Subject: Take-out robot for our rental moulding cells

We rent out injection moulding cells with presses of 200 to 750 tons. We need a top-entry robot that lifts parts out of the open mould and sets them on a conveyor beside the press. We would take 300 a year. They change presses often, run three shifts in oil mist and plastic dust, and get driven into their end stops by new operators. A full-speed overrun must not wreck one.

Our presses and conveyors fix the travel: 2,000 mm sideways, 900 mm along the press and 1,800 mm vertically. The gripper face must reach 1,290 mm in front of the middle of the mounting holes. Speeds are 2.5, 2 and 4 m/s in that order. Gripper and part weigh up to 15 kg, with their centre of mass 80 mm in front of the gripper face. The part must turn from upright to face down, 90 degrees, within a second. If power or air fails, nothing may drop or swing freely.

The fixed platen has four M16 threads on top, 510 x 150 mm apart. A guard stands 230 mm above the platen, and the bare gripper mount must turn and travel over it. The roof leaves 2.1 m above the platen. With the robot drawn back and no gripper on it, nothing may stand more than 460 mm in front of the mounting centre, or our crane cannot lower a mould. Total mass must stay under 550 kg.

Each cell offers 480 V three-phase with 5 kW for the robot, and air at 6 bar. Signals follow EUROMAP 67, and the press must know that the mould area is free even with the robot switched off.

We can pay about 45,000 US dollars a robot, without gripper.

---

**What the requirements load**

The worst pose is arm fully out, tool down, 15 kg on the gripper. My mass estimates, to be weighed: 27 kg for the driven vertical stage, 17 kg for the stage below it with wrist, 123 kg for all that moves along the press and 170 kg for all that travels sideways, both with payload.

**1. An arm that slides through its carriage**

A fixed cross arm with a trolley would leave its end some 1.2 m over the mould, where the crane needs room. So the whole arm slides through a carriage on the beam and takes the vertical unit with it. Drawn back, the foremost cover screw stands 406 mm in front of the mounting centre. The price is an arm that sticks out 1,110 mm behind, which the fence must enclose.

**2. A beam that resists twisting**

With the arm out, the load twists the beam by about 1.15 kN·m. At the right end of travel, the arm stands 1,110 mm beyond the pedestal's head. A 200 x 100 x 16 steel tube has J = 4 x 15,240² x 16/509 = 29 million mm⁴. It twists 0.00055 rad, or 0.7 mm at the tool. An H-section of the same outline and thickness has 0.64 million mm⁴ and would drop the tool 32 mm. Standard tube also suits the price better than a welded girder.

The beam's underside lies 480 mm above the platen. The turning tool plate then clears the platen by 262 mm and the guard by 32 mm.

**3. Two vertical stages, one motor**

A single ram would stand 1,800 mm above its top guide, 2.6 m over the platen. Two stages of 900 mm each fit: the highest point, the loop of the energy chain, is at 1.86 m. A second motor on the moving stage would add mass and cost. Instead a belt over two pulleys on the main stage, held to the housing on one run and to the front stage on the other, doubles the motion.

The front stage's weight counts twice at the drive: (27 + 2 x 32) x 9.81 = 893 N.

**4. Drives**

| Axis | Motor, reduction | Rated / peak force | Speed at 6,000 rpm |
|---|---|---|---|
| Sideways | 3.6 N·m, 5:1, 26-tooth module 2 pinion | 665 / 1,990 N | 3.3 m/s |
| Along the press | 2.2 N·m, 7:1, 38-tooth belt pulley | 490 / 980 N | 2.7 m/s |
| Vertical | 4.2 N·m, 8:1, same pinion | 1,240 / 3,720 N | 2.04 m/s, 4.08 at the tool |

The arm gets an open belt because a 24 x 24 steel rack would add about 5 kg to it. The belt loops round idlers and pulley on the carriage; a screw at its front clamp stretches it 2.5 mm. The vertical brake holds 9 x 8/0.026 = 2,770 N, three times the weight.

**5. Rails and blocks**

Size 25 rails guide arm and carriage. The front arm blocks carry (69 x 1.28 + 15 x 1.49 + 39 x 0.54) x 9.81/0.18 = 7.2 kN, or 3.6 kN each. The front beam blocks, on rails 132 mm apart, carry 4.8 kN each. Their rating is 32.7 kN. The stages run on size 20 and 15 rails. Wipers keep dust out, and the two rack drives' pinions run in grease chambers that open only toward their racks.

**6. Turning the part with air**

A third-party servo wrist would cost more and hang more mass on the fastest stage; only two angles are needed. A 50 mm piston at 6 bar gives 1,178 N on a rack. At the pinion's 22.5 mm radius that is 26.5 N·m. The payload needs 15 x 9.81 x 0.128 = 18.8 N·m. Between swings, and when pressure drops, a spring bolt enters one of six holes in the rack.

**7. Surviving the end stops**

Each of the three linear axes has shock absorbers just past its stroke. Sideways: 170 x 2.5²/2 = 531 J, plus 1,990 N x 0.05 m = 100 J from peak drive. That is more than the 600 J of one absorber, and the strip between front rail and rack has no room for a second or a larger one. So each end stop on the beam widens above them and holds two, 1,200 J together, which meet the carriage's edge. Along the press: 246 J plus at most 20 J, against 320 J. Vertical: 310 J plus 106 J from peak drive and weight, against 420 J. The motors' rotors, reckoned as 42 mm steel bars, add some 36, 21 and 64 J.

**8. Power, signals and hoses**

The cabinet hangs behind the beam. Three servo modules share a DC link and one braking resistor. On a stop they brake first (170 x 2.5/1,990 = 0.21 s sideways) and lose torque after 0.5 s. Two magnetic switches with their own leads tell the press that the mould area is free, with the robot off.

Three energy chains carry cables and air. Valves sit on the front stage, so one air line and one control cable go there. Their tubes run down inside the stage's open channel.

**Making 300 a year**

- Extrusions with their own dies: arm, main stage, front stage. The arm alone uses 374 m a year.
- Pedestal: laser-cut plate and sawn tube, welded; the top is milled afterwards.
- Beam: sawn tube; the rail and rack seats are ground only 0.5 mm deep.
- Carriage and housing cheeks: laser-cut 20 mm aluminium with milled block seats.
- Bent covers and brackets: 2 mm sheet, so no tools to pay for. Those on the front stage that are large are aluminium, except the steel valve tray.
- Only the arm's rear cap is moulded, in a two-part tool.
- Wrist: milled body, turned piston and rack, hobbed pinion.
- Bought: rails, blocks, racks, belts, motors, gearboxes, shock absorbers, chains, valves, electrical units.

**Assembly and service**

1. Weld and paint the pedestal; bolt on the beam with two dowels.
2. Fit rails, rack, blocks, stops and their absorbers, then the cabinet.
3. Screw the carriage to its blocks and fit the sideways drive.
4. Slide in the arm with its rails; fit its drive and tension the belt.
5. Build the telescope on the bench, close the housing round it with shims under the right blocks, and fit the braked drive.
6. Add the assembled wrist, valves, tubes and covers.

Two lifting eyes screw into the beam for a move and park behind it, for the carriage would hit them. Neither arm nor carriage has a brake, so both could slide and tip the hanging robot. A transport lock must pin them; the model has none yet. The plates of the two rack drives have slots for setting backlash. The chains' bars open, so a cable can be changed.

**Check against the order**

- Travel 2,000 / 900 / 1,800 mm and reach 1,290 mm: met.
- Speeds: met by motor speed, sideways and along the press with the tool raised; the vertical axis has only 2 % in hand.
- 15 kg at 80 mm: met for turning, 18.8 of 26.5 N·m before friction. At full vertical acceleration, some 30 m/s² at the tool, an upright part puts 15 x 40 x 0.128 = 77 N·m on bolt and teeth in every cycle: to be worked out for fatigue, then to be tested.
- Turn within 1 s: to be tested.
- Power or air failure: brake met. Missed without air: the wrist can turn up to 18 degrees before its bolt catches, and how long a gripper keeps its part is open, to be tested. An air tank behind a non-return valve, with a pressure switch that bars the next pick, must keep wrist and gripper supplied until the part is set down; its size has to be worked out. It needs its own dump valve for service, as the one at the regulator can't empty it.
- Overrun at full speed and peak drive: sideways and along the press the absorbers suffice with the tool raised, 667 of 1,200 J and 287 of 320 J on my mass estimates, but along the press a full load held face down puts 15 x 100 x 0.128 = 192 N·m on the wrist's bolt and teeth. At 192/0.0225 = 8.5 kN, or 435 MPa, the 5 mm bolt isn't likely to hold: missed until the second lock below is in and tested. With the arm out, the sideways stop puts 132 kg·m x 62/0.18 = 45 kN across the front pair of arm blocks; their screws and seats have to be worked out for it. Missed vertically, 480 J against 420 J. That axis needs larger absorbers of the same stroke, rated above this sum with the second belt's mass in it, and room for them in the housing.
- Platen threads: met, four M16 at 510 x 150 mm, with screws 27 mm deep. Guard 230 mm: met, 262 mm.
- Height 2.1 m: met, 1.86 m. Front 460 mm: met with the wrist upright, about 410 mm with its loose tubes.
- Mass 550 kg: estimated at 500 kg, to be weighed.
- 480 V and air at 6 bar: met. 5 kW: 4.5 kW of motor output and 0.24 kW at 24 V, before losses; to be tested over a cycle. Vertical peak drive takes 3,720 x 2 = 7.4 kW for a moment; if the cell can't give that, the controller must cap it.
- EUROMAP 67 and mould-area signal: met.
- Three shifts in oil mist and dust: not shown. The life of blocks, belts and gearboxes has to be worked out. If tests find oil behind the fan's filter mat, the cabinet needs a heat exchanger instead.
- 45,000 dollars: not costed; the parts list has to be priced before release. Single vertical motor, air wrist, standard tube and bent covers serve it.

Weak spots, accepted only where no change is named:

- The brake holds the main stage. If the doubling belt breaks, the front stage falls, so nobody works under it unpropped. A second belt with its own clamps must hold the stage then. It widens pulleys, both stages and housing, so the drive forces and all three overrun sums must be reckoned again with the added mass.
- A vertical overrun puts 32 x 4²/(2 x 0.046) = 5.6 kN into that belt, to be tested. Downward, with a full load upright, it puts 15 x 184 x 0.128 = 353 N·m on the wrist, and the 5 mm bolt would probably shear. A second lock, sized for that moment, must hold the swivel itself at its two end angles; the wrist grows for it, within the 32 mm left above the guard. The rack's bolt stays for a swing cut short.
- Full speed sideways and along the press is for a raised tool only. With the tool down, buffer stops at 62 and 100 m/s² would put about 25 and 39 kN on the housing's blocks. So the controller caps both speeds at 0.5 m/s until the tool is fully up again, and lowers it only once both are below that. The load falls with the square of the speed, to 25/25 = 1 kN and 39/16 = 2.4 kN. Peak drive adds to it, but each block is rated at some 17 kN.
- At the right end of travel the sideways chain loops some 220 mm past the beam.

The model that follows doesn't have five changes yet. All five hold up its release: second belt, air tank, wrist lock and transport lock because a load could fall or swing onto someone, larger vertical absorbers because an overrun could wreck the robot.

design.py (build123d, millimetres) builds the pieces and their assembly, and ends with product, the parts list, where each made piece names the folder of its shop programs. Its other words: bodies: what moves as one, the first standing still; joins: how the copies of a body hold; joints: a tree, each at 0 in the pose drawn; stops: copies that meet at the end of a range; loops: pins that close a linkage; couples: gears, screws, belts and cables; cables: drawn only; order: each copy with the way it comes from, and how far; show: about six seconds of the product at work; stands: false if it is held, hung or bolted down; mounted: what a wall, door or bench holds; edge: stands at a table's edge; part_of: the larger machine; yearly: how many are made in a year; spec: the ratings, loads, sizes and flows of such a product; drives: what moves each axis; tools: tool points with their payload. Part 1 of 5:

FILE: design.py
import cmath
import math
from functools import cache

from build123d import *


Z_RANGE = (-1000, 1000)
X_OUT, X_BACK = 740, 160  # the tool face stands 390 to 1290 from the middle of the beam
Y_STAGE = 900  # each stage; the tool goes 1800
C_SWING = 90
Z_OVERRUN, X_OVERRUN, Y_OVERRUN = 12, 4, 2  # from the end of a stroke to its buffer

# ---- Standard parts
PITCH = {3: 0.5, 4: 0.7, 5: 0.8, 6: 1, 8: 1.25, 10: 1.5, 12: 1.75, 16: 2}
CLEAR = {3: 3.4, 4: 4.5, 5: 5.5, 6: 6.6, 8: 9, 10: 11, 12: 13.5, 16: 18}
CORE = {3: 2.5, 4: 3.3, 5: 4.2, 6: 5, 8: 6.8, 10: 8.5, 12: 10.2, 16: 14}
HEAD = {3: 5.5, 4: 7, 5: 8.5, 6: 10, 8: 13, 10: 16, 12: 18, 16: 24}
SPOT = {3: 6.5, 4: 8, 5: 10, 6: 11, 8: 15, 10: 18}  # counterbores
KEY = {3: 2.5, 4: 3, 5: 4, 6: 5, 8: 6, 10: 8, 12: 10}  # hexagon sockets
RAIL_PITCH = 60
# Profile rails: width, height, screw, its hole, counterbore depth; block: height over the seat, width, length, steel length, hole pitches, thread, its depth
RAIL_25 = dict(w=23, h=22, screw=6, hole=7, sink=9, top=36, bw=48, bl=104.6, steel=78.6, px=50, py=35, thread=6, deep=9)  # the long block, 32.7 kN
RAIL_20 = dict(w=20, h=17.5, screw=5, hole=6, sink=8.5, top=30, bw=44, bl=77.5, steel=50.5, px=36, py=32, thread=5, deep=6)
RAIL_15 = dict(w=15, h=15, screw=4, hole=4.5, sink=5.3, top=28, bw=34, bl=61.4, steel=39.4, px=26, py=26, thread=4, deep=5)
SEAT, SEAT_PLAY = 1.5, 1  # rails, racks and blocks lie in milled seats, against one shoulder and clear of the other
SEAT_R, RAIL_GAP = 5.5, RAIL_25["top"] - 2 * SEAT
MODULE, PINION_TEETH, BACKLASH = 2, 26, 0.1
PINION_R, RACK_P = MODULE * PINION_TEETH / 2, MODULE * math.pi
PINION_FACE, PINION_HUB, PINION_HUB_D = 22, 10, 40
RACK_W, RACK_BACK, RACK_SCREW, RACK_HOLE_D, RACK_SINK, RACK_HOLE_TEETH = 24, 22, 14, 7, 7, 20  # back and screws from the pitch line
BELT_P, BELT_BACK, BELT_LAND, BELT_TIP = 8, 1.55, 0.69, 3.85  # HTD 8M, from the pitch line
X_BELT_P, X_BELT_BACK, X_BELT_LAND, X_BELT_TIP = 5, 0.97, 0.57, 2.63  # HTD 5M, which bears bending backward round the idlers
SHAFT_D, SHAFT_L, SHAFT_KEY, KEY_TOP = 20, 27, 6, 12.5  # gearbox output with its DIN 6885 key and an M6 in its end
END_WASHER, WASHER_RECESS = (28, 4), (30, 4.5)
PILOT_D, GEAR_HOLES = 50, 49.5  # output pilot, and the square of its four M6
MOTOR_W, MOTOR_HOLES, MOTOR_PILOT, MOTOR_SHAFT, MOTOR_SHAFT_L, MOTOR_FLANGE = 80, 63.6, 70, 19, 35, 10
Z_MOTOR_L, X_MOTOR_L, Y_MOTOR_L, BRAKE_L, ENCODER_L = 165, 115, 175, 40, 20
Z_RATIO, X_RATIO, Y_RATIO = 5, 7, 8
INLINE_L, CUBE, CUBE_REACH = 115, 82, 73  # gearbox bodies
NOSE, SHORT_NOSE = 25, 7
# Safety shock absorbers M25 x 1.5: stroke, length of the body, and of the stop sleeve at its front
BUFFER, Y_BUFFER, Z_BUFFER = (20, 92, 8), (23, 100, 7), (50, 130, 40)
BUFFER_D, BUFFER_PITCH, BUFFER_SLEEVE, BUFFER_CAP = 25, 1.5, 28, 10
BUFFER_REACH, Y_BUFFER_REACH, Z_BUFFER_REACH = [stroke + sleeve + BUFFER_CAP for stroke, _, sleeve in (BUFFER, Y_BUFFER, Z_BUFFER)]
STRIKER_L, STRIKER_W, STRIKER_H, STRIKER_SINK = 50, 52, 30, 10  # the blocks that hold those of X and Y
SENSOR_L, SENSOR_W, SENSOR_T, SENSOR_EDGE, SENSOR_PITCH = 36, 35, 10, 5.5, 22  # magnetic safety switch and its magnet
NIPPLE_D, NIPPLE_OFF = 10, 10  # thread of the grease passage to a pinion, and its place beside the centre line
SEAT_GRIP, SHAFT_PLAY = 0.015, 0.012  # the interference of an N7 seat, and the play of a ground g6 shaft
DOWEL_GIVE, DOWEL_PLAY = 2, 0.03  # the slot for one dowel of a pair is so much longer and wider than the dowel
GROMMET_WALL, GROMMET_RIM = 2, 3
SHEET, BEND_R = 2, 2
NUT_HOLE, NUT_D, NUT_H, NUT_SHANK = 5.4, 7.9, 2, 1.4  # self-clinching nut M4
# Energy chains: pitch, height, width
BIG_CHAIN, SMALL_CHAIN = (56, 50, 91), (46, 35, 73)
CHAIN_WALL, CHAIN_END, CHAIN_BEND = 8, 45, 6  # side plate, length of an end bracket, links in the loop


def grid(firsts, seconds):
    return [(a, b) for a in firsts for b in seconds]


def both(size, middle=0):
    return (middle - size, middle + size)


def row(count, pitch, middle=0):
    return [middle + (k - (count - 1) / 2) * pitch for k in range(count)]


def block_holes(rail, along, across):
    """The four holes of each block, as (along the rail, across it)."""
    return [p for a in along for c in across for p in grid(both(rail["px"] / 2, a), both(rail["py"] / 2, c))]


def swapped(points):
    return [(b, a) for a, b in points]


def striker_holes(faces, across):
    """The screws of the two strikers of an axis, which stand back to back, as (along the axis, across it)."""
    return [p for face, side in zip(faces, (1, -1)) for p in grid(both(16, face + side * STRIKER_L / 2), both(19, across))]


def sensor_holes(along, across):
    return grid(both(SENSOR_PITCH / 2, along), (across,))


def rail_seat(rail, middle):
    """The two sides of a rail's seat; its shoulder is the one toward zero."""
    return sorted(middle + math.copysign(1, middle) * s for s in (-rail["w"] / 2, rail["w"] / 2 + SEAT_PLAY))


# ---- Pedestal
PLATEN_Z = 27  # top of the press's fixed platen; the screws reach so far into it
FOOT_L, FOOT_W, FOOT_T = 570, 200, 20
FOOT_TOP = PLATEN_Z + FOOT_T
PLATEN_HOLES = grid(both(255), both(75))  # M16 screws into the fixed platen
HEAD_L, HEAD_W, HEAD_T, FACING = 590, 160, 19, 1  # its top is milled after welding
BEAM_Z = PLATEN_Z + 480  # underside of the beam
COLUMN_H = BEAM_Z - FOOT_TOP - HEAD_T
COLUMN_X, COLUMN_Y, COLUMN_WALL, COLUMN_R = 80, 120, 10, 15
COLUMN_AT, STRUT_AT, STRUT_LEAN = 190, -205, 8  # the left column leans inward
WEB_T, WEB_Y = 12, 44
HEAD_SCREWS, HEAD_DOWELS, BEAM_DOWEL = grid((-275, -248, 248, 275), both(50)), grid(both(262), (0,)), (10, 30)

# ---- Beam, from the middle of its top face
BEAM_L, BEAM_W, BEAM_H, BEAM_WALL, BEAM_R = 3000, 200, 100, 16, 24
BEAM_X, BEAM_TOP = 380, BEAM_Z + BEAM_H
BEAM = Pos(BEAM_X, 0, BEAM_TOP)
BEAM_CAP_T = 3
BEAM_SEAT = 0.5  # no mill here takes the beam, so its seats are ground, and are no deeper than a wheel goes
BEAM_CAP_SCREWS = grid(both(70), (-BEAM_WALL / 2, BEAM_WALL / 2 - BEAM_H))
Z_RAIL_L, Z_RAIL_Y = 2860, 66
Z_RAIL_HOLES = row(48, RAIL_PITCH)
Z_RACK_TEETH, Z_PITCH_Y = 400, 19
BEAM_SEATS = [(-BEAM_W / 2, RAIL_25["w"] / 2 - Z_RAIL_Y), (Z_PITCH_Y - MODULE - SEAT_PLAY, Z_PITCH_Y + RACK_BACK), (Z_RAIL_Y - RAIL_25["w"] / 2, BEAM_W / 2)]
LANE_Y = -15  # the free strip between front rail and rack
STOP_L, STOP_W, STOP_H, STOP_SINK = 80, 104, 60, 40
STOP_FOOT = (56, 26)  # width and height; the head on it reaches over front rail and rack
STOP_SCREWS = grid(both(22), (0,))
EYE_X, EYE_Y, EYE_D, EYE_BAR, EYE_BASE = 560, -19, 68, 13, 12  # the two transport eyes stand either side of the centre of mass
EYE_PARKING = grid((-800, -900), (-BEAM_H / 2,))  # threads behind the beam that keep them while the robot runs
Z_SWITCH_X, Z_SWITCH_Z = 425, 13.5  # flips when the carriage has left the press

# ---- Carriage, from the top of its plate under the middle of the arm
ARM_X = 405
CARRIAGE_T, CARRIAGE_FRONT, CARRIAGE_REAR, CARRIAGE_NOSE, CARRIAGE_TAIL = 20, -98, 135, -114, 165
CARRIAGE_Z = BEAM_TOP + RAIL_GAP + CARRIAGE_T
CARRIAGE = Pos(ARM_X, 0, CARRIAGE_Z)
CARRIAGE_OUTLINE = [(-290, CARRIAGE_FRONT), (-110, CARRIAGE_FRONT), (-92, CARRIAGE_NOSE), (92, CARRIAGE_NOSE), (110, CARRIAGE_FRONT), (215, CARRIAGE_FRONT), (235, -79), (282, -79),
                    (282, CARRIAGE_REAR), (125, CARRIAGE_REAR), (95, CARRIAGE_TAIL), (-115, CARRIAGE_TAIL), (-145, CARRIAGE_REAR), (-290, CARRIAGE_REAR)]
Z_BLOCK_X = both(147)
X_RAIL_X, X_BLOCK_Y = 55, (-60, 120)
Z_BLOCK_SCREWS = block_holes(RAIL_25, Z_BLOCK_X, both(Z_RAIL_Y))
X_BLOCK_SCREWS = swapped(block_holes(RAIL_25, X_BLOCK_Y, both(X_RAIL_X)))
BLOCK_SEAT_L = RAIL_25["bl"] + 2 * SEAT_R
Z_BLOCK_SEAT, Z_BLOCK_SINK = RAIL_25["top"] - RAIL_GAP - BEAM_SEAT, 9.5
# A block's seat from side to side: the front Z blocks and the right X blocks lie against a shoulder, the others follow their rails
block_seat = lambda middle, shoulder: (middle - RAIL_25["bw"] / 2 - SEAT_PLAY / 2 * (1 + shoulder), middle + RAIL_25["bw"] / 2 + SEAT_PLAY / 2 * (1 - shoulder))
Z_BLOCK_SEATS = grid([both(BLOCK_SEAT_L / 2, x) for x in Z_BLOCK_X], (block_seat(-Z_RAIL_Y, -1), block_seat(Z_RAIL_Y, 0)))
X_BLOCK_SEATS = grid((block_seat(-X_RAIL_X, 0), block_seat(X_RAIL_X, 1)), [both(BLOCK_SEAT_L / 2, y) for y in X_BLOCK_Y])
Z_PINION = (-160, Z_PITCH_Y - PINION_R)
Z_RACK_START = ARM_X + Z_PINION[0] - BEAM_X - 210 * RACK_P
RACK_HOLES = lambda teeth: row(teeth // RACK_HOLE_TEETH, RACK_HOLE_TEETH * RACK_P, teeth * RACK_P / 2)
Z_RACK_SCREWS = [(Z_RACK_START + x, Z_PITCH_Y + RACK_SCREW) for x in RACK_HOLES(Z_RACK_TEETH)]
ADJUST_L, ADJUST_W, ADJUST_T, ADJUST_PLAY = 122, 82, 10, 3  # slotted plate that sets the backlash
ADJUST_SCREWS = grid(both(51), both(30))
PINION_PASS = 60
CHAMBER_L, CHAMBER_H, CHAMBER_FLOOR, CHAMBER_FRONT, CHAMBER_BACK = 84, 32, 2, -34, 23  # grease chamber, open toward the rack alone
CHAMBER_SCREWS = grid(both(35), (-28,))
Z_NIPPLE = (Z_PINION[0] + NIPPLE_OFF, -CARRIAGE_T / 2)
# The stop blocks' places along the beam, and the two buffers in each, level with the carriage's edge
STOP_X = [ARM_X + edge + end + side * (Z_OVERRUN + Z_BUFFER_REACH + STOP_L / 2) - BEAM_X for edge, end, side in zip((min(CARRIAGE_OUTLINE)[0], max(CARRIAGE_OUTLINE)[0]), Z_RANGE, (-1, 1))]
STOP_BORES = grid(both(34), (RAIL_GAP + CARRIAGE_T / 2,))
Z_MAGNET = (0, 122)
LUG_L, LUG_W, LUG_H, LUG_SINK, LUG_SCREWS = 45, 40, 30, 10, grid(both(14), both(11))  # the blocks under the arm that meet the X buffers

# ---- Demolding arm, from the lower edge of its front face
ARM_W, ARM_H, ARM_SIDE, ARM_TOP_W = 180, 182, 125, 100
ARM_L, ARM_SLANT = 1246, 35  # the length that the 900 stroke and the buffers need
ARM_WALL, ARM_FLOOR, ARM_ROOF, ARM_WEB_Z, ARM_GROOVES = 5, 12, 10, 70, both(18)
ARM_PORTS, PORT_BOSS, PORT_THREAD = [*grid(both(32), (16,)), *grid(both(36), (164,))], 22, 28
ARM_DOWELS, ARM_DOWEL = grid((0,), (ARM_FLOOR / 2, ARM_H - ARM_ROOF / 2)), (6, 24)
ARM_FRONT, ARM_Z = -300, CARRIAGE_Z + RAIL_GAP
ARM = Pos(ARM_X, ARM_FRONT, ARM_Z)
X_RAIL_L, X_RAIL_Y = 1240, ARM_L / 2
X_RAIL_HOLES = row(21, RAIL_PITCH)
ARM_SEATS = [rail_seat(RAIL_25, x) for x in both(X_RAIL_X)]
ARM_LUG_Y = both((X_RAIL_L - LUG_W) / 2, X_RAIL_Y)
X_STRIKERS = [ARM_FRONT + y + end + side * (LUG_W / 2 + X_OVERRUN + BUFFER_REACH) for y, end, side in zip(ARM_LUG_Y, (X_BACK, -X_OUT), (1, -1))]
CAP_WALL, CAP_PLAY, CAP_REACH, CAP_LIP, CAP_DRAFT = 3, 0.4, 140, 30, 1
CAP_TOP, CAP_SCREWS = ARM_H + CAP_WALL + CAP_PLAY, grid((0,), (1005, 1085))
SHOULDER_HOLES, WAY_D = (440, 470, 500), 22  # cable ways
LEFT_WAY, RIGHT_WAY = (70, 105), (40, 100)

# ---- X belt drive under the hood
X_BELT_W, X_PULLEY_TEETH = 30, 38
X_PULLEY_R, X_PULLEY_H = X_PULLEY_TEETH * X_BELT_P / (2 * math.pi), 35
X_PULLEY, X_PULLEY_FLANGE, X_PULLEY_ROOM, FLANGE_RIM = (147, 4), 66, 70, 1
IDLER_D, IDLER_H, POST_H, POST_D, IDLER_SEAT = 40, 31, 36, 18, 2
IDLER_BEARING = (15, 28, 7)  # 6902
IDLER_X, IDLER_OFF = ARM_W / 2 + IDLER_D / 2, X_PULLEY_R + X_BELT_BACK + IDLER_D / 2
IDLERS = grid((IDLER_X,), both(IDLER_OFF, X_PULLEY[1]))
X_POSTS = grid((2 * X_PULLEY[0] - IDLER_X,), both(IDLER_OFF, X_PULLEY[1]))
X_PLATE_L, X_PLATE_W, X_PLATE_T = 91, 122, 8
X_BELT_Z, X_BELT_TEETH = -15.5, 248  # middle of the belt, from the arm's underside; its teeth from clamp to clamp
X_LOOP_TEETH = math.floor((2 * (X_PULLEY[0] - IDLER_X) + math.pi * IDLER_OFF - 2 * IDLER_OFF) / X_BELT_P)  # what the way round idlers and pulley adds; tension stretches the belt by the rest
X_CLAMP_L, X_CLAMP_T, X_CLAMP_Z, X_CLAMP_SLOT = 50, 6, (-31, 14), 6
X_CLAMP_Y = both(X_BELT_TEETH * X_BELT_P / 2 - X_CLAMP_L / 2, X_RAIL_Y)
X_CLAMP_SCREWS, X_JAW_SCREWS, X_JAW_T = grid(both(12), (5.5,)), grid(both(12.5), (X_BELT_Z,)), 8.6
X_CLAMP_TAPS = [(y + shift + s, z) for y, shift in zip(X_CLAMP_Y, (0, X_CLAMP_SLOT / 2)) for s, z in X_CLAMP_SCREWS]  # the rear clamp hangs on the ends of its slots
X_JAW_GROOVE, X_JAW_DEPTH, X_JAW_TEETH = 3.6, 2.2, 10
X_JAW_W, X_SLOT_DROP = -2 * X_BELT_Z, 0.3  # the jaw bears under the arm and the slots lie low on their screws, which keeps a clamp square to the belt
JACK_L, JACK_H, JACK_T, JACK_Y, JACK_Z = 30, 28, 10, 76, 2
JACK_SCREWS, JACK_AXIS = grid(both(8), (20,)), 6

# ---- Hood and chain deck
HOOD_LEFT, HOOD_FRONT, HOOD_REAR, HOOD_TOP, HOOD_RIM = 103, -80, 215, 129, 59
HOOD_BROW, HOOD_PEAK, HOOD_CORNER, HOOD_TAIL = -46, 262, 305, 348
HOOD_LID = [
    [(HOOD_LEFT, HOOD_BROW, HOOD_TOP), (HOOD_PEAK, HOOD_BROW, HOOD_TOP), (HOOD_TAIL, HOOD_REAR, HOOD_TOP), (HOOD_LEFT, HOOD_REAR, HOOD_TOP)],
    [(HOOD_LEFT, HOOD_BROW, HOOD_TOP), (HOOD_PEAK - 2, HOOD_BROW, HOOD_TOP), (HOOD_CORNER - 2, HOOD_FRONT, HOOD_RIM), (HOOD_LEFT, HOOD_FRONT, HOOD_RIM)],
    [(HOOD_PEAK, HOOD_BROW, HOOD_TOP), (HOOD_TAIL, HOOD_REAR, HOOD_TOP), (HOOD_CORNER, HOOD_FRONT, HOOD_RIM)],
    [(HOOD_LEFT, HOOD_BROW + 3, HOOD_TOP), (HOOD_LEFT, HOOD_REAR - 3, HOOD_TOP), (HOOD_LEFT, HOOD_REAR - 3, HOOD_RIM), (HOOD_LEFT, HOOD_FRONT + 3, HOOD_RIM)],
    [(HOOD_LEFT, HOOD_REAR, HOOD_TOP), (HOOD_CORNER, HOOD_REAR, HOOD_TOP), (HOOD_CORNER, HOOD_REAR, 90), (HOOD_LEFT, HOOD_REAR, 90)],
]
HOOD_VENTS, VENT_L, VENT_W, VENT_LEAN = row(9, 8.5, 190), 40, 3.2, 22
HOOD_POSTS, HOOD_POST_D = [(200, -34), (274, 88)], 10
BASE_FRONT, BASE_TOP, BASE_CORNER = HOOD_FRONT + 1, HOOD_RIM - 2, HOOD_CORNER - 2
HOOD_BASE = [
    [(HOOD_LEFT, BASE_FRONT, 0), (BASE_CORNER, BASE_FRONT, 0), (BASE_CORNER, BASE_FRONT, BASE_TOP), (HOOD_LEFT, BASE_FRONT, BASE_TOP)],
    [(215, BASE_FRONT, 0), (275, BASE_FRONT, 0), (275, -55, 0), (215, -55, 0)],
    [(BASE_CORNER, BASE_FRONT, 0), (BASE_CORNER, BASE_FRONT, BASE_TOP), (333, 125, 104), (333, 125, 50)],
]
HOOD_BASE_SCREWS, HOOD_STAY = grid((225, 265), (-64,)), (155, POST_H + X_PLATE_T / 2)
CARD_W, CARD_L, CARD_T, CARD_AT, CARD_RISE = 70, 100, 1.6, (245, 12), 20
CARD_HOLES, BUS_PLUG, VALVE_PLUG = grid(both(30), both(45)), (17, 41), (-9, 41)
SHELF_X, SHELF_Z, SHELF_END, SHELF_Y = 255, 32, 335, (131, 230)
DECK_X, DECK_Y, GUIDE_X, GUIDE_Y = 104, 112, 185, 440
CHAIN_DECK = [
    [(DECK_X, DECK_Y, 0), (SHELF_X, DECK_Y, 0), (SHELF_X, SHELF_Y[1], 0), (GUIDE_X, 300, 0), (GUIDE_X, GUIDE_Y, 0), (DECK_X, GUIDE_Y, 0)],
    [(SHELF_X, SHELF_Y[0], 0), (SHELF_X, SHELF_Y[1], 0), (SHELF_X, SHELF_Y[1], SHELF_Z - SHEET), (SHELF_X, SHELF_Y[0], SHELF_Z - SHEET)],
    [(SHELF_X, SHELF_Y[0], SHELF_Z - SHEET), (SHELF_X, SHELF_Y[1], SHELF_Z - SHEET), (SHELF_END, SHELF_Y[1], SHELF_Z - SHEET), (SHELF_END, SHELF_Y[0], SHELF_Z - SHEET)],
    [(DECK_X, 175, 0), (DECK_X, GUIDE_Y, 0), (DECK_X, GUIDE_Y, -20), (DECK_X, 175, -20)],
]
DECK_SCREWS, DECK_WAY, DECK_WAY_D = grid((120, 195, 238), (123,)), (212, 205), 36
CLIP_SCREWS, CLIP_CABLE = grid((-100, 60), (-CARRIAGE_T / 2,)), (CARRIAGE_TAIL + 13, -27)  # the Z motor's cable runs behind the carriage

# ---- Energy chains: where the fixed end's pins lie, the rise to the other run, and the links of the two runs
Z_CHAIN_Y, Z_CHAIN_RISE, Z_CHAIN_RUNS = sum(SHELF_Y) / 2, 216, (11, 13)
Z_CHAIN_FROM = (ARM_X + SHELF_END + 2 + (Z_CHAIN_RUNS[1] - Z_CHAIN_RUNS[0]) * BIG_CHAIN[0], Z_CHAIN_Y, CARRIAGE_Z + SHELF_Z + (BIG_CHAIN[1] + 1) / 2 - Z_CHAIN_RISE)
X_CHAIN_X, X_CHAIN_Y, X_CHAIN_RUNS = 145, 190, (9, 6)
X_CHAIN_FROM = (ARM_X + X_CHAIN_X, X_CHAIN_Y, CARRIAGE_Z + SHEET + (SMALL_CHAIN[1] + 1) / 2)
X_CHAIN_RISE = ARM_Z + ARM_H - (SMALL_CHAIN[1] + 1) / 2 - X_CHAIN_FROM[2]
Y_CHAIN_X, Y_CHAIN_Z, Y_CHAIN_RISE, Y_CHAIN_RUNS = 155, ARM_Z + 164, 178, (20, 3)
Y_CHAIN_FROM = (ARM_X + Y_CHAIN_X, ARM_FRONT - 2 * SHEET - (SMALL_CHAIN[1] + 1) / 2, Y_CHAIN_Z)
END_SCREW = 35  # an end bracket's screws, from its pins
GUIDE_T = 3  # the plate that backs the Y chain above its moving end
# What runs in each chain: its diameter, and its place across the chain
Z_LANES = {"Z": (12, -25.5), "X": (12, -12), "Y": (12, 1.5), "air": (8, 13), "bus": (8, 22.5), "switch": (4, 30)}
X_LANES = {"Y": (12, 15), "air": (8, 1), "valves": (8, -12), "switch": (4, -20.5)}
Y_LANES = {"air": (8, -7), "valves": (8, 7)}


def end_screws(chain, middle, pins, way):
    """The two screws of a chain's end bracket, as (across the chain, along it)."""
    return grid(both(chain[2] / 2 - 6, middle), (pins + way * END_SCREW,))


X_CHAIN_TO = X_CHAIN_Y + (X_CHAIN_RUNS[0] - X_CHAIN_RUNS[1]) * SMALL_CHAIN[0] - ARM_FRONT
OUTRIGGER_TOP, OUTRIGGER_X, OUTRIGGER_DROP = ARM_H + SHEET, 187, 38
OUTRIGGER = [
    [(x, y, OUTRIGGER_TOP) for x, y in [(-10, 370), (72, 370), (OUTRIGGER_X, 577), (OUTRIGGER_X, X_CHAIN_TO - 2), (102, X_CHAIN_TO - 2), (102, 575), (45, 470), (-10, 470)]],
    [(77, 379, OUTRIGGER_TOP), (OUTRIGGER_X, 577, OUTRIGGER_TOP), (OUTRIGGER_X, 577, OUTRIGGER_TOP - OUTRIGGER_DROP), (87, 397, OUTRIGGER_TOP - OUTRIGGER_DROP)],
    [(OUTRIGGER_X, 579, OUTRIGGER_TOP), (OUTRIGGER_X, X_CHAIN_TO - 2, OUTRIGGER_TOP), (OUTRIGGER_X, X_CHAIN_TO - 2, OUTRIGGER_TOP - OUTRIGGER_DROP), (OUTRIGGER_X, 579, OUTRIGGER_TOP - OUTRIGGER_DROP)],
]
OUTRIGGER_WINDOW = [(66, 470), (112, 470), (166, 568), (119, 568)]
OUTRIGGER_SCREWS = grid((2, 34), (385, 455))

# ---- Main stage, from the middle of its lower end
MAIN_W, MAIN_D, MAIN_L, MAIN_WEB, MAIN_CHANNEL = 90, 60, 1245, 8, 42
MAIN_VOID = ((26, 37), (-20, 12))
MAIN_Y, MAIN_Z = -424, BEAM_Z + 13
MAIN = Pos(ARM_X, MAIN_Y, MAIN_Z)
MAIN_RAIL_L, MAIN_RAIL_HOLES = 1240, row(21, RAIL_PITCH)
SIDE_RAIL_Y, FRONT_RAIL_X = -8, 29
MAIN_END_T, MAIN_TAB = 15, (38, 80)
MAIN_END_SCREWS, MAIN_END_BOLTS = grid(both(34), (-25,)), grid(both(33), (21,))  # M5, and M8 on the side of the tab
MAIN_WINDOW = 90
Y_RACK_TEETH, Y_PITCH_Y, Y_PINION_Z = 160, 38, ARM_Z + 54
Y_RACK_START = Y_PINION_Z - MAIN_Z - 8 * RACK_P
Y_RACK_SCREWS = [(Y_PITCH_Y - RACK_SCREW, Y_RACK_START + z) for z in RACK_HOLES(Y_RACK_TEETH)]
# Its seats: those in the sides from front to rear, those in the front from left to right
SIDE_SEAT, RACK_SEAT = both((RAIL_20["w"] + SEAT_PLAY) / 2, SIDE_RAIL_Y + SEAT_PLAY / 2), (Y_PITCH_Y - RACK_BACK, Y_PITCH_Y)
FRONT_SEAT = both(FRONT_RAIL_X + RAIL_15["w"] / 2)
# Doubling belt
Y_BELT_W, Y_PULLEY_TEETH, Y_PULLEY_W, Y_PULLEY_FLANGE, Y_BELT_RUN = 25, 22, 27, 62, 143
Y_PULLEY_R = Y_PULLEY_TEETH * BELT_P / (2 * math.pi)
Y_BEARING = (12, 28, 8)  # 6001
FORK_W, FORK_D, FORK_H, FORK_BASE, FORK_GAP, FORK_R, FORK_AXIS = 40, 32, 62, 12, 30, 5.5, 47
FORK_SCREWS, FORK_BORE = grid(both(9), (0,)), Y_BEARING[0] - 0.03  # the upper fork's two screws set tension and tracking
Y_PULLEY_Z = (FORK_AXIS, FORK_AXIS + Y_BELT_RUN * BELT_P)
JAW_TEETH = 14  # the two ends of the open belt meet in the front jaw, with seven teeth each
JAW_W, JAW_L, JAW_T, JAW_SCREWS = 40, JAW_TEETH * BELT_P, 10, grid(both(16), row(4, 32))
BELT_FACE = Y_PULLEY_R + BELT_BACK  # the belt's back, from the middle of the stage

# ---- Vertical housing, in the arm's frame
CHEEK_T, BACK_T = 20, 20
CHEEK_IN = MAIN_W / 2 + RAIL_20["top"]
CHEEK_FACE, CHEEK_FRONT = CHEEK_IN - SEAT, -158
CHEEK_OUT = CHEEK_FACE + CHEEK_T
BLOCK_SHIM = 0.5  # under the right blocks
HOUSING_LOW, BACK_TOP = -100, 184
CHEEK_OUTLINE = [(CHEEK_FRONT, HOUSING_LOW), (0, HOUSING_LOW), (0, 140), (-80, 214), (-115, 214), (CHEEK_FRONT, 165)]
CHEEK_SCREWS = grid((-BACK_T / 2,), (-82, -25, 125))
Y_BLOCK_Y, Y_BLOCK_Z = MAIN_Y + SIDE_RAIL_Y - ARM_FRONT, (-70, 106)
Y_BLOCK_SCREWS = swapped(block_holes(RAIL_20, Y_BLOCK_Z, (Y_BLOCK_Y,)))
Y_BLOCK_SINK = 8
Y_BLOCK_SEATS = [((CHEEK_FRONT - 2 * SEAT_R, Y_BLOCK_Y + RAIL_20["bw"] / 2), both(RAIL_20["bl"] / 2 + SEAT_R, z)) for z in Y_BLOCK_Z]
Y_PINION = (MAIN_Y + Y_PITCH_Y + PINION_R - ARM_FRONT, Y_PINION_Z - ARM_Z)
Y_NIPPLE = (-CHEEK_T / 2, Y_PINION[1] - NIPPLE_OFF)
Y_SWITCH, SWITCH_WAY, SWITCH_WAY_D = (CHEEK_T / 2, 20), (62, 84), 6  # closed while the front stage is fully up
ANCHOR_T, ANCHOR_HEAD_T = 20, 8  # the post that holds the belt's rear run and the Y buffers
ANCHOR_FRONT = MAIN_Y + BELT_FACE + ANCHOR_HEAD_T - ARM_FRONT
ANCHOR_Z = (MAIN_Z - ARM_Z + Y_OVERRUN + Y_BUFFER_REACH, MAIN_Z + MAIN_L - Y_STAGE - ARM_Z - Y_OVERRUN - Y_BUFFER_REACH)
ANCHOR_SCREWS, ANCHOR_HEAD_SCREWS, ANCHOR_BUFFER_Y = grid((0,), (-70, -44, -18)), grid((0,), both(32)), -58
REAR_JAW_Z = MAIN_Z + FORK_AXIS + 14 * BELT_P - ARM_Z
HOLDER_X, HOLDER_Y, HOLDER_Z = 203, -42, (24, 259)
CHAIN_HOLDER = [
    [(CHEEK_OUT, -SHEET, HOLDER_Z[0]), (HOLDER_X, -SHEET, HOLDER_Z[0]), (HOLDER_X, -SHEET, HOLDER_Z[1]), (CHEEK_OUT, -SHEET, HOLDER_Z[1])],
    [(CHEEK_OUT, -SHEET, HOLDER_Z[0]), (CHEEK_OUT, -SHEET, 108), (CHEEK_OUT, HOLDER_Y, 108), (CHEEK_OUT, HOLDER_Y, HOLDER_Z[0])],
    [(HOLDER_X, -SHEET, 112), (HOLDER_X, -SHEET, HOLDER_Z[1]), (HOLDER_X, -22, HOLDER_Z[1]), (HOLDER_X, HOLDER_Y, 200), (HOLDER_X, HOLDER_Y, 112)],
]
HOLDER_SCREWS, RIGHT_WING_SCREWS = grid((-30,), (38, 94)), grid((-16,), (124, 236))
WING_X, WING_Y, WING_TOP = HOLDER_X + SHEET, -55, 177
RIGHT_WING = [
    [(CHEEK_OUT + 1, WING_Y, -96), (WING_X, WING_Y, -2), (WING_X, WING_Y, WING_TOP), (CHEEK_OUT + 1, WING_Y, 99)],
    [(WING_X, WING_Y, -2), (WING_X, WING_Y, WING_TOP), (WING_X, -24, 264), (WING_X, 0, 264), (WING_X, 0, 180), (WING_X, 12, 175), (WING_X, 12, -2)],
    [(CHEEK_OUT + 1, WING_Y, 99), (WING_X, WING_Y, WING_TOP), (110, -46, 166)],
]
LEFT_X, LEFT_Y, LEFT_Z = -250, -105, (8, 175)
LEFT_WING = [
    [(LEFT_X, LEFT_Y, LEFT_Z[1]), (LEFT_X, LEFT_Y, LEFT_Z[0]), (-172, LEFT_Y, -100), (-CHEEK_OUT - SHEET, LEFT_Y, -86), (-CHEEK_OUT - SHEET, LEFT_Y, 72), (-175, LEFT_Y, 72)],
    [(LEFT_X, LEFT_Y, LEFT_Z[0]), (LEFT_X, LEFT_Y, LEFT_Z[1]), (LEFT_X, -10, LEFT_Z[1]), (LEFT_X, -10, LEFT_Z[0])],
    [(-CHEEK_OUT - SHEET, LEFT_Y, -82), (-CHEEK_OUT - SHEET, LEFT_Y, 72), (-CHEEK_OUT - SHEET, -140, 72), (-CHEEK_OUT - SHEET, -140, -82)],
]
LEFT_WING_SCREWS = grid((-128,), (-56, 0, 57))

# ---- Front stage, from the lower edge of its rear face
STAGE_W, STAGE_D, STAGE_L, STAGE_FLANGE_W, STAGE_FLANGE, STAGE_WALL, STAGE_WEB = 75, 58, 1230, 92, 8, 9, (-39, -34)
STAGE_Y, STAGE_Z = MAIN_Y - MAIN_D / 2 - RAIL_15["top"], BEAM_Z - 30
STAGE = Pos(ARM_X, STAGE_Y, STAGE_Z)
STAGE_LEG = (STAGE_W - STAGE_WALL) / 2
STAGE_BLOCK_Z = (1000, 1190)
STAGE_BLOCK_SCREWS = swapped(block_holes(RAIL_15, STAGE_BLOCK_Z, both(FRONT_RAIL_X)))
FRONT_JAW_Z = MAIN_Z + FORK_AXIS + 126 * BELT_P - STAGE_Z
FRONT_JAW_SCREWS = [(x, z + FRONT_JAW_Z) for x, z in JAW_SCREWS]
STAGE_STOCK = 1  # milled off the rear face and the lower end
STAGE_END_SCREWS, STAGE_DOWELS, SMALL_DOWEL = grid(both(34), (-5,)) + grid(both(STAGE_LEG), (-50,)), grid(both(STAGE_LEG), (-28,)), (5, 16)
Y_MAGNET = (41.5, ARM_Z + Y_SWITCH[1] - STAGE_Z)
STRIP_W, STRIP_RETURN, STRIP_SCREWS = 81, 11, grid(both(STAGE_LEG), (30, 180, 310, 560, 1205))
DUCT_STRIP = [[(-STRIP_W / 2, 0, SHEET), (STRIP_W / 2, 0, SHEET), (STRIP_W / 2, STAGE_L, SHEET), (-STRIP_W / 2, STAGE_L, SHEET)],
              *[[(x, 0, SHEET), (x, STAGE_L, SHEET), (x, STAGE_L, SHEET - STRIP_RETURN), (x, 0, SHEET - STRIP_RETURN)] for x in both(STRIP_W / 2)]]
STRIP_SLOT, STRIP_SLOT_Z = (140, 46), 850  # the tubes enter the channel under the top cover
AIR_Y, UNION_D, FINE_PITCH = -21, 12, 1
RIGHT_FITTINGS, LEFT_FITTINGS = grid((AIR_Y,), row(7, 21, 285)), grid((AIR_Y,), row(2, 21, 215))
STAGE_WINDOW_W, STAGE_WINDOW_Z, STAGE_WINDOW_R = 44, (190, 450), 9  # in the web: the fingers reach the unions through it
LEAD_WAY, LEAD_WAY_D, STAGE_WAY_D = (-44.5, 45), 7, 20
TOOL_SOCKET, TOOL_SOCKET_SCREWS = (AIR_Y, 410), grid((0,), both(24))
# Top cover
COVER_Y, COVER_SEAM, COVER_TOP, COVER_RIGHT, COVER_STEP = -82, -42, 1250, 210, 95
CREASE_X, FACET_X, FACET_Y = -4, -96, -52
COVER_LOW, COVER_ELBOW = 693, 865
COVER_FOOT = (54, COVER_LOW + (COVER_ELBOW - COVER_LOW) * (54 - CREASE_X) / (COVER_RIGHT - CREASE_X))
TOP_COVER = [
    [(x, COVER_Y, z) for x, z in [(CREASE_X, COVER_LOW), (COVER_RIGHT, COVER_ELBOW), (COVER_RIGHT, COVER_TOP), (COVER_STEP, COVER_TOP), (COVER_STEP, 945), (CREASE_X, 828)]],
    [(CREASE_X, COVER_Y, COVER_LOW), (CREASE_X, COVER_Y, 828), (FACET_X, FACET_Y, 769), (FACET_X, FACET_Y, 609)],
    [(FACET_X, FACET_Y, 609), (FACET_X, FACET_Y, 769), (FACET_X, -2, 769), (FACET_X, -2, 609)],
    [(COVER_RIGHT, COVER_Y, COVER_ELBOW + 2), (COVER_RIGHT, COVER_Y, COVER_TOP), (COVER_RIGHT, COVER_SEAM, COVER_TOP), (COVER_RIGHT, COVER_SEAM, COVER_ELBOW + 2)],
    [(COVER_FOOT[0], COVER_Y, COVER_FOOT[1]), (COVER_RIGHT, COVER_Y, COVER_ELBOW), (COVER_RIGHT, COVER_SEAM, COVER_ELBOW), (COVER_FOOT[0], COVER_SEAM, COVER_FOOT[1])],
]
TOP_PANEL = [
    [(x, COVER_Y, z) for x, z in [(CREASE_X, 830), (COVER_STEP - 1, 946), (COVER_STEP - 1, COVER_TOP), (CREASE_X, 1165)]],
    [(CREASE_X, COVER_Y, 830), (CREASE_X, COVER_Y, 1165), (FACET_X, FACET_Y, 1094), (FACET_X, FACET_Y, 771)],
    [(FACET_X, FACET_Y, 771), (FACET_X, FACET_Y, 1094), (FACET_X, -2, 1094), (FACET_X, -2, 771)],
]
VALVE_TRAY = [
    [(x, SHEET, z) for x, z in [COVER_FOOT, (COVER_RIGHT, COVER_ELBOW), (COVER_RIGHT, COVER_TOP), (50, COVER_TOP), (50, 1152), (24, 1152), (24, 1038), (50, 1038), (50, 960), (24, 960), (24, 760)]],
    [(COVER_RIGHT, SHEET, COVER_ELBOW + 2), (COVER_RIGHT, SHEET, COVER_TOP), (COVER_RIGHT, COVER_SEAM + 1, COVER_TOP), (COVER_RIGHT, COVER_SEAM + 1, COVER_ELBOW + 2)],
    [(COVER_FOOT[0], SHEET, COVER_FOOT[1]), (COVER_RIGHT, SHEET, COVER_ELBOW), (COVER_RIGHT, COVER_SEAM + 1, COVER_ELBOW), (COVER_FOOT[0], COVER_SEAM + 1, COVER_FOOT[1])],
]
TRAY_VENTS, TRAY_VENT_L, TRAY_VENT_W = row(11, 8, 55), 24, 4
TRAY_SCREWS = grid((STAGE_LEG,), (790, 925, 1125))
LONG_POST, SHORT_POST = -COVER_Y - SHEET, -COVER_Y - 2 * SHEET - STAGE_D
COVER_POSTS, PANEL_POSTS, PANEL_STUDS = [(66, 780), (178, 900), (196, 1205)], [(82, 1212)], [(STAGE_LEG, 950)]
# The screw in the facet's lower corner, and the bracket behind it
FACET_LEAN = math.atan2(FACET_Y - COVER_Y, CREASE_X - FACET_X)
FACET = Location(Plane((CREASE_X, COVER_Y, 640), x_dir=(-math.cos(FACET_LEAN), math.sin(FACET_LEAN), 0), z_dir=(-math.sin(FACET_LEAN), -math.cos(FACET_LEAN), 0))) * Pos(86, 0)
BRACKET_AT = Location(Plane((-STAGE_W / 2, 0, FACET.position.Z), x_dir=(0, 1, 0), z_dir=(-1, 0, 0)))
BRACKET_POST = BRACKET_AT.inverse() * FACET * Pos(0, 0, -SHEET - SHORT_POST)
BRACKET_HALF, BRACKET_END, BRACKET_SCREWS = 16, BRACKET_POST.position.Z + 9, grid((-20,), both(9))
bracket_y = lambda out: BRACKET_POST.position.X + (out - BRACKET_POST.position.Z) * math.tan(FACET_LEAN)
COVER_BRACKET = [[(bracket_y(0), -BRACKET_HALF, 0), (bracket_y(0), BRACKET_HALF, 0), (y, BRACKET_HALF, out), (y, -BRACKET_HALF, out)] for y, out in ((-12, 0), (bracket_y(BRACKET_END), BRACKET_END))]
VALVES, VALVES_AT = (100, 70, 48), (135, 1050)  # width, length, height
EJECTOR, EJECTORS_AT = (20, 70, 55), [(135, 930), (163, 930)]

# ---- Wrist, from its axis
WRIST_W, WRIST_FRONT, WRIST_REAR, WRIST_LOW, WRIST_TOP, WRIST_SLOT = 58, -22, 58, -22, 104, 30
FLANGE_T, FLANGE_W, SPIGOT = 10, 80, 3
WRIST_Y, WRIST_Z = -502, STAGE_Z - FLANGE_T - WRIST_TOP
WRIST = Pos(ARM_X, WRIST_Y, WRIST_Z)
C_MODULE, C_TEETH, C_FACE = 1.5, 30, 15
C_R, C_P = C_MODULE * C_TEETH / 2, C_MODULE * math.pi
C_STROKE = C_R * math.radians(C_SWING)
BORE_D, BORE_FLOOR, BORE_LEAD, ROD_D = 50, 51.5, 0.6, 16
BORE_Y = C_R - C_MODULE + ROD_D / 2
PISTON_H, PISTON_PLAY, PISTON_SEAT = 12, 1, 3  # the dampers stop the swing with the piston so far from either end
PISTON_Z = BORE_FLOOR + PISTON_PLAY
PISTON_RING, ROD_RING, FLANGE_RING = (44, 3), (16, 2), (51, 1.5)  # O-rings: bore, cord
GUIDE_BAND, MAGNET = (4, 1.5), (40, 30, 3)  # width, thickness; outside, bore, height
SLOT_BACK, SLOT_TOP, SLOT_R, PORT_DEPTH, AIR_WAY = BORE_Y - ROD_D / 2, 27, 8.5, 6, 3
SPIGOT_D, RECESS_D, RECESS_H, SWIVEL_SLOT = BORE_D - 0.06, 55, 1.15, C_FACE + 0.05
BUSH_D, BUSH_COLLAR, BUSH_RING_Z, BUSH_WINDOW = 24, (30, 3), BORE_FLOOR - 2.8, -4.5
C_BEARING, C_BEARING_X, C_SHOULDER_D = Y_BEARING, 17, 24
C_HEAD, C_SPACER_D, C_PINS, C_PIN = (16, 3.5), 16, grid(both(12.5), (0,)), (6, 28)
WRIST_SCREWS, WRIST_DOWEL = grid(both(23.5), (-14, 52.5)), (0, -14)
LOWER_PORT, LOWER_WAY, UPPER_PORT, UPPER_WAY = (BORE_Y, BORE_FLOOR - 6), (20, BORE_Y), (24, FLANGE_T / 2), (14, 24)
MAGNET_Z = PISTON_Z + PISTON_H - MAGNET[2]
SWITCHES = grid((-6,), [MAGNET_Z + MAGNET[2] / 2 + z for z in (0, round(C_STROKE))])
C_CAP_D, C_CAP_T, C_CAP_SCREWS = 43, 2, grid((0,), both(18))
DAMPER_D, DAMPER_L, DAMPER_DEPTH, FRONT_DAMPER, LOWER_DAMPER = 10, 43, 31, (0, 36), (0, 49)
LOCK_AT, LOCK_STEPS, LOCK_D, LOCK_DEPTH = (BORE_Y, 0), 5, 5.2, 3.5
SWIVEL_W, SWIVEL_R, SWIVEL_BRIDGE = 29, 17.5, (-36, -24.5)
SWIVEL_SCREWS, TOOL_DOWELS = grid((0,), (-11, 8)), grid(both(9.5), (-1.5,))
TOOL_W, TOOL_T, TOOL_Z, TOOL_NOSE = 42, 12, (-56, 42), 13
DOVETAIL_H, DOVETAIL_ANGLE = 8, 60  # the gripper's shoe slides on over the nose, up to the stop pin
TOOL_FACE = SWIVEL_BRIDGE[0] - TOOL_T
TOOL_HOLES, TOOL_STOP = grid((0,), (-40, 20)), (0, 35)  # M6 to lock the shoe
TOOL_PORTS, TOOL_OUTLET_D, TOOL_OUTLET_Z = both(9), 4.5, 26  # the two vacuum circuits come out in its face

# ---- Cabinet, from the lower edge of the wall that lies on the beam
CABINET_L, CABINET_D, CABINET_H, CABINET_EAVE, CABINET_HIP = 1100, 220, 170, 111, 59
CABINET_X, CABINET_Z = 210, BEAM_Z - 60
CABINET = Pos(CABINET_X, BEAM_W / 2, CABINET_Z)
BOX_END, BOX_RIDGE = CABINET_L / 2 - SHEET, CABINET_L / 2 - CABINET_HIP
CABINET_BOX = [
    [(-BOX_END, 0, 0), (BOX_END, 0, 0), (BOX_END, CABINET_D, 0), (-BOX_END, CABINET_D, 0)],
    *[[(x, 2.5, 0), (x, CABINET_D - 2.5, 0), (x, CABINET_D - 2.5, CABINET_EAVE - 4), (x, 2.5, CABINET_EAVE - 4)] for x in both(BOX_END)],
    *[[(-BOX_END, y, 0), (BOX_END, y, 0), (BOX_END, y, CABINET_EAVE - 3.7), (BOX_RIDGE - 1.7, y, CABINET_H - 4), (1.7 - BOX_RIDGE, y, CABINET_H - 4), (-BOX_END, y, CABINET_EAVE - 3.7)] for y in (0, CABINET_D)],
]
CABINET_LID = [[(-BOX_RIDGE, 0, CABINET_H), (BOX_RIDGE, 0, CABINET_H), (BOX_RIDGE, CABINET_D, CABINET_H), (-BOX_RIDGE, CABINET_D, CABINET_H)]] + [
    [(side * x0, 0, z0), (side * x0, CABINET_D, z0), (side * x1, CABINET_D, z1), (side * x1, 0, z1)]
    for side in (-1, 1) for x0, z0, x1, z1 in ((BOX_RIDGE, CABINET_H, CABINET_L / 2, CABINET_EAVE), (CABINET_L / 2, CABINET_EAVE, CABINET_L / 2, 94))]
LID_SEAL, EARTH_STUD = (8, 3), (-470, 60)  # foam strips that the long walls press by a third
STUD_L, STUD_FOOT, LUG_T = 12, (12, 1.5), 2
CORNER_W, CORNER_H, CORNER_Z = 16, 96, 8  # angles that tie the walls together
CABINET_CORNER = [[(0, 0, 0), (CORNER_W, 0, 0), (CORNER_W, 0, CORNER_H), (0, 0, CORNER_H)], [(0, 0, 0), (0, 0, CORNER_H), (0, CORNER_W, CORNER_H), (0, CORNER_W, 0)]]
CABINET_SCREWS, LID_SCREWS = grid(row(4, 300), (110,)), grid((25, 195), (101,))
# Units on the cabinet's floor: width, length, height, and their places along it
UNIT_Y = 100
FUSES, FILTER, CONTACTOR, SERVO = (54, 90, 70), (55, 140, 60), (45, 90, 85), (90, 140, 110)
SUPPLY, RELAY, CONTROLLER, EARTH_BAR = (60, 125, 110), (45, 100, 110), (110, 130, 80), (24, 60, 14)
UNITS = {"fuses": (FUSES, -430), "filter": (FILTER, -355), "contactor": (CONTACTOR, -285), "relay": (RELAY, -228), "supply": (SUPPLY, -165), "controller": (CONTROLLER, -55),
         "Y": (SERVO, 140), "X": (SERVO, 255), "Z": (SERVO, 370), "earth": (EARTH_BAR, -484)}
RESISTOR, RESISTOR_AT, RESISTOR_WAY, RESISTOR_WAY_D = (50, 260, 45), (270, 29), (100, 29), 9  # outside, on the front wall under the beam
FAN_W, FAN_T, FAN_AT, FAN_HOLES, FAN_WAY, FAN_FILTER_T = 80, 38, (62, 52), 71.5, 76, 9
FAN_SCREWS = grid(both(FAN_HOLES / 2, FAN_AT[0]), both(FAN_HOLES / 2, FAN_AT[1]))
MAIN_SWITCH, SWITCH_AT = (46, 46), (160, 44)
PRESS_SOCKET, ROUND_SOCKET = (84, 34), (30, 30)  # EUROMAP 67; mains and pendant
SOCKET_X, SOCKET_DEPTH = 484, 14  # the leads hang from the floor, beside the air unit
PRESS_SOCKET_AT, ROUND_SOCKETS_AT = (SOCKET_X, 185), grid((SOCKET_X,), (130, 75))
CABINET_VENTS, CABINET_WAY = grid(row(48, 8, 225), (199,)), (Z_CHAIN_Y - BEAM_W / 2, Z_CHAIN_FROM[2] - CABINET_Z)
CABINET_SLOT, Z_SWITCH_LANE = (84, 24), (4, 36.5)
CABINET_LANES = [lane for name, lane in Z_LANES.items() if name != "air"] + [Z_SWITCH_LANE]
# Tray of the Z chain, in the beam's frame
TRAY_X, TRAY_Y, TRAY_LIP, TRAY_TAB = (395, 1490), 236, 40, (56, 20)
TRAY_LOW = Z_CHAIN_FROM[2] - (BIG_CHAIN[1] + 1) / 2 - SHEET - BEAM_TOP
CHAIN_TRAY = [
    [(TRAY_X[0], BEAM_W / 2, TRAY_LOW), (TRAY_X[1], BEAM_W / 2, TRAY_LOW), (TRAY_X[1], TRAY_Y, TRAY_LOW), (TRAY_X[0], TRAY_Y, TRAY_LOW)],
    [(TRAY_X[0], TRAY_Y, TRAY_LOW), (TRAY_X[1], TRAY_Y, TRAY_LOW), (TRAY_X[1], TRAY_Y, TRAY_LOW + TRAY_LIP), (TRAY_X[0], TRAY_Y, TRAY_LOW + TRAY_LIP)],
    [(x, BEAM_W / 2, z) for x, z in [(TRAY_X[0], TRAY_LOW), (TRAY_X[1], TRAY_LOW), (TRAY_X[1], -35), (TRAY_X[0] + TRAY_TAB[0], -35), (TRAY_X[0] + TRAY_TAB[0], TRAY_TAB[1]), (TRAY_X[0], TRAY_TAB[1])]],
]
CHAIN_TRAY_SCREWS = grid(row(4, 330, sum(TRAY_X) / 2), (-BEAM_H / 2,))
AIR_UNIT, AIR_UNIT_SCREWS = (500, TRAY_LOW + 25), grid(both(30), (-13,))

# ---- Hand terminal
PENDANT_W, PENDANT_L, PENDANT_H, SCREEN = 270, 230, 45, (171, 128)
PENDANT = Pos(1080, 130, PLATEN_Z)


# ======== Features

UP = (Align.CENTER, Align.CENTER, Align.MIN)
DOWN = (Align.CENTER, Align.CENTER, Align.MAX)
WAYS = {"+x": (1, 0, 0), "-x": (-1, 0, 0), "+y": (0, 1, 0), "-y": (0, -1, 0), "+z": (0, 0, 1), "-z": (0, 0, -1)}

def spots(way, at, points):
    """Places on the face that looks that way and lies at that coordinate; points are the other two coordinates, in the order x, y, z."""
    k = "xyz".index(way[1])
    return [Location(Plane((*p[:k], at, *p[k:]), x_dir=(0, 1, 0) if k == 0 else (1, 0, 0), z_dir=WAYS[way])) for p in points]


def moved(points, by):
    return [(a + by[0], b + by[1]) for a, b in points]


def square(side, middle=(0, 0)):
    return grid(both(side / 2, middle[0]), both(side / 2, middle[1]))


def block(xs, ys, zs, mode=Mode.ADD):
    with Locations((sum(xs) / 2, sum(ys) / 2, sum(zs) / 2)):
        Box(abs(xs[1] - xs[0]), abs(ys[1] - ys[0]), abs(zs[1] - zs[0]), mode=mode)


def boss(places, d, height):
    with Locations(*places):
        Cylinder(d / 2, height, align=UP)


def drill(places, d, depth):
    with Locations(*places):
        Cylinder(d / 2, depth, align=DOWN, mode=Mode.SUBTRACT)


def tap(places, d, depth):
    """A blind thread, with the tap drill three pitches deeper."""
    drill(places, d, depth)
    drill(places, CORE[d], depth + 3 * PITCH[d])


def recess(plane, boxes, depth, radius=SEAT_R):
    """Pockets over a plane, or under it if the depth is negative, each from side to side along its x and its y."""
    with BuildSketch(plane) as pockets:
        for xs, ys in boxes:
            with Locations((sum(xs) / 2, sum(ys) / 2)):
                RectangleRounded(xs[1] - xs[0], ys[1] - ys[0], radius)
    return extrude(pockets.sketch, depth, mode=Mode.SUBTRACT)


def pointed(places, d, depth):
    """A blind hole that ends in the drill's point."""
    drill(places, d, depth)
    with Locations(*[at * Pos(0, 0, -depth) for at in places]):
        Cone(0, d / 2, 0.3 * d, align=DOWN, mode=Mode.SUBTRACT)


def dowel_hole(places, dowel):
    """Blind, for half of that dowel."""
    pointed(places, dowel[0], dowel[1] / 2 + 1)


def dowel_slot(place, d, depth, rotation=0):
    """Lies along the line to the other dowel, so that both go in whatever their distance."""
    with BuildSketch(place) as slot:
        SlotCenterToCenter(DOWEL_GIVE, d + DOWEL_PLAY, rotation=rotation)
    extrude(slot.sketch, -depth, mode=Mode.SUBTRACT)


def grease_way(place, length):
    drill(place, NIPPLE_D, 7)
    drill(place, CORE[NIPPLE_D], length)


def lead_in(places, d, size=0.5, angle=45):
    with Locations(*places):
        Cone(d / 2, d / 2 + size, size / math.tan(math.radians(angle)), align=DOWN, mode=Mode.SUBTRACT)


def counterbore(places, d, thickness, sink=None):
    drill(places, CLEAR[d], thickness)
    drill(places, SPOT[d], sink or d + 0.5)


def countersink(places, d, thickness):
    drill(places, CLEAR[d], thickness)
    with Locations(*places):
        Cone(d / 2, 1.12 * d, 0.62 * d, align=DOWN, mode=Mode.SUBTRACT)


def outline(points, radius=0, plane=Plane.XY):
    with BuildSketch(plane) as sketch:
        with BuildLine():
            Polyline(*points, close=True)
        make_face()
        if radius:
            fillet(sketch.vertices(), radius)
    return sketch.sketch


def turned(profile):
    """The half section of a round piece about z, from (diameter, z) points."""
    return outline([(d / 2, z) for d, z in profile], plane=Plane.XZ)


def involute(module, teeth, backlash):
    """The outline of a spur gear with a tooth on +x."""
    r, alpha = module * teeth / 2, math.radians(20)
    base, root, tip = r * math.cos(alpha), r - 1.25 * module, r + module
    half = lambda at: (math.pi * module - 2 * backlash) / (4 * r) + math.tan(alpha) - alpha - math.tan(a := math.acos(min(base / at, 1))) + a
    polar = lambda at, angle: (at * math.cos(angle), at * math.sin(angle))
    low, step = max(base, root + 0.3 * module), 2 * math.pi / teeth
    with BuildSketch() as sketch:
        with BuildLine():
            for k in range(teeth):
                for side in (-1, 1):
                    Line(polar(root, k * step + side * half(low)), polar(low, k * step + side * half(low)))
                    ThreePointArc(*[polar(at, k * step + side * half(at)) for at in (low, (low + tip) / 2, tip)])
                Line(polar(tip, k * step - half(tip)), polar(tip, k * step + half(tip)))
                Line(polar(root, k * step + half(low)), polar(root, (k + 1) * step - half(low)))
        make_face()
    return sketch.sketch


def rack_gap(module, at):
    """The corners of one tooth space at that place on the pitch line, the teeth pointing to +y."""
    tip, root = [math.pi * module / 4 + h * module * math.tan(math.radians(20)) for h in (1, -1.25)]
    return [(at - tip, module), (at - root, -1.25 * module), (at + root, -1.25 * module), (at + tip, module)]


def belt_tooth(at, pitch, land, tip):
    """The corners of one HTD tooth, as (along the belt, depth under the pitch line)."""
    return [(at - pitch / 3, land), (at - pitch / 6, tip), (at + pitch / 6, tip), (at + pitch / 3, land)]


def panels_of(sheet, inward):
    """Sheet metal as a base panel and its flanges, each given by its corners on one face of the sheet; the metal lies inward of the base.
    A flange begins with two points on an edge of an earlier panel. Gives each panel cut back for its bends, with the bend that carries it."""
    def cut_back(corners, point, way, by):
        depth, kept = [(c - point).dot(way) - by for c in corners], []
        for a, b, da, db in zip(corners, corners[1:] + corners[:1], depth, depth[1:] + depth[:1]):
            kept += [a] * (da >= 0) + ([a + (b - a) * (da / (da - db))] if da * db < 0 else [])
        return kept

    panels = [dict(corners=[Vector(p) for p in sheet[0]], normal=Vector(inward))]
    for points in sheet[1:]:
        corners = [Vector(p) for p in points]
        start, along = corners[0], (corners[1] - corners[0]).normalized()
        parent = next(p for p in panels if all(abs((c - p["corners"][0]).dot(p["normal"])) < 1e-6 for c in corners[:2]))
        out = along.cross(parent["normal"])
        out *= -math.copysign(1, sum((c - start).dot(out) for c in parent["corners"]))
        onward = (corners[2] - start - along * (corners[2] - start).dot(along)).normalized()
        angle = math.atan2(onward.dot(parent["normal"]), onward.dot(out))
        setback = (BEND_R + SHEET * (angle > 0)) * math.tan(abs(angle) / 2)
        parent["corners"] = cut_back(parent["corners"], start, -out, setback)
        panels.append(dict(corners=cut_back(corners, start, onward, setback), normal=parent["normal"] * math.cos(angle) - out * math.sin(angle),
                           parent=parent, start=start, along=along, out=out, onward=onward, angle=angle, setback=setback))
    for p in panels[1:]:
        edges = [[(c - p["start"]).dot(p["along"]) for c in corners if abs((c - p["start"]).dot(way) - p["setback"]) < 1e-6]
                 for corners, way in ((p["corners"], p["onward"]), (p["parent"]["corners"], -p["out"]))]
        p["span"] = max(map(min, edges)), min(map(max, edges))
    return panels


def folded(sheet, inward):
    with BuildPart() as part:
        for p in panels_of(sheet, inward):
            extrude(Face(Wire.make_polygon(p["corners"])), SHEET, dir=p["normal"])
            if "parent" in p:
                normal, root = p["parent"]["normal"], p["start"] - p["out"] * p["setback"]
                a, b = [root + p["along"] * s for s in p["span"]]
                centre = a + normal * (BEND_R + SHEET if p["angle"] > 0 else -BEND_R)
                edge = Face(Wire.make_polygon([a, b, b + normal * SHEET, a + normal * SHEET]))
                revolve(edge, Axis(centre, p["out"].cross(normal) * math.copysign(1, p["angle"])), math.degrees(abs(p["angle"])))
    return part.part
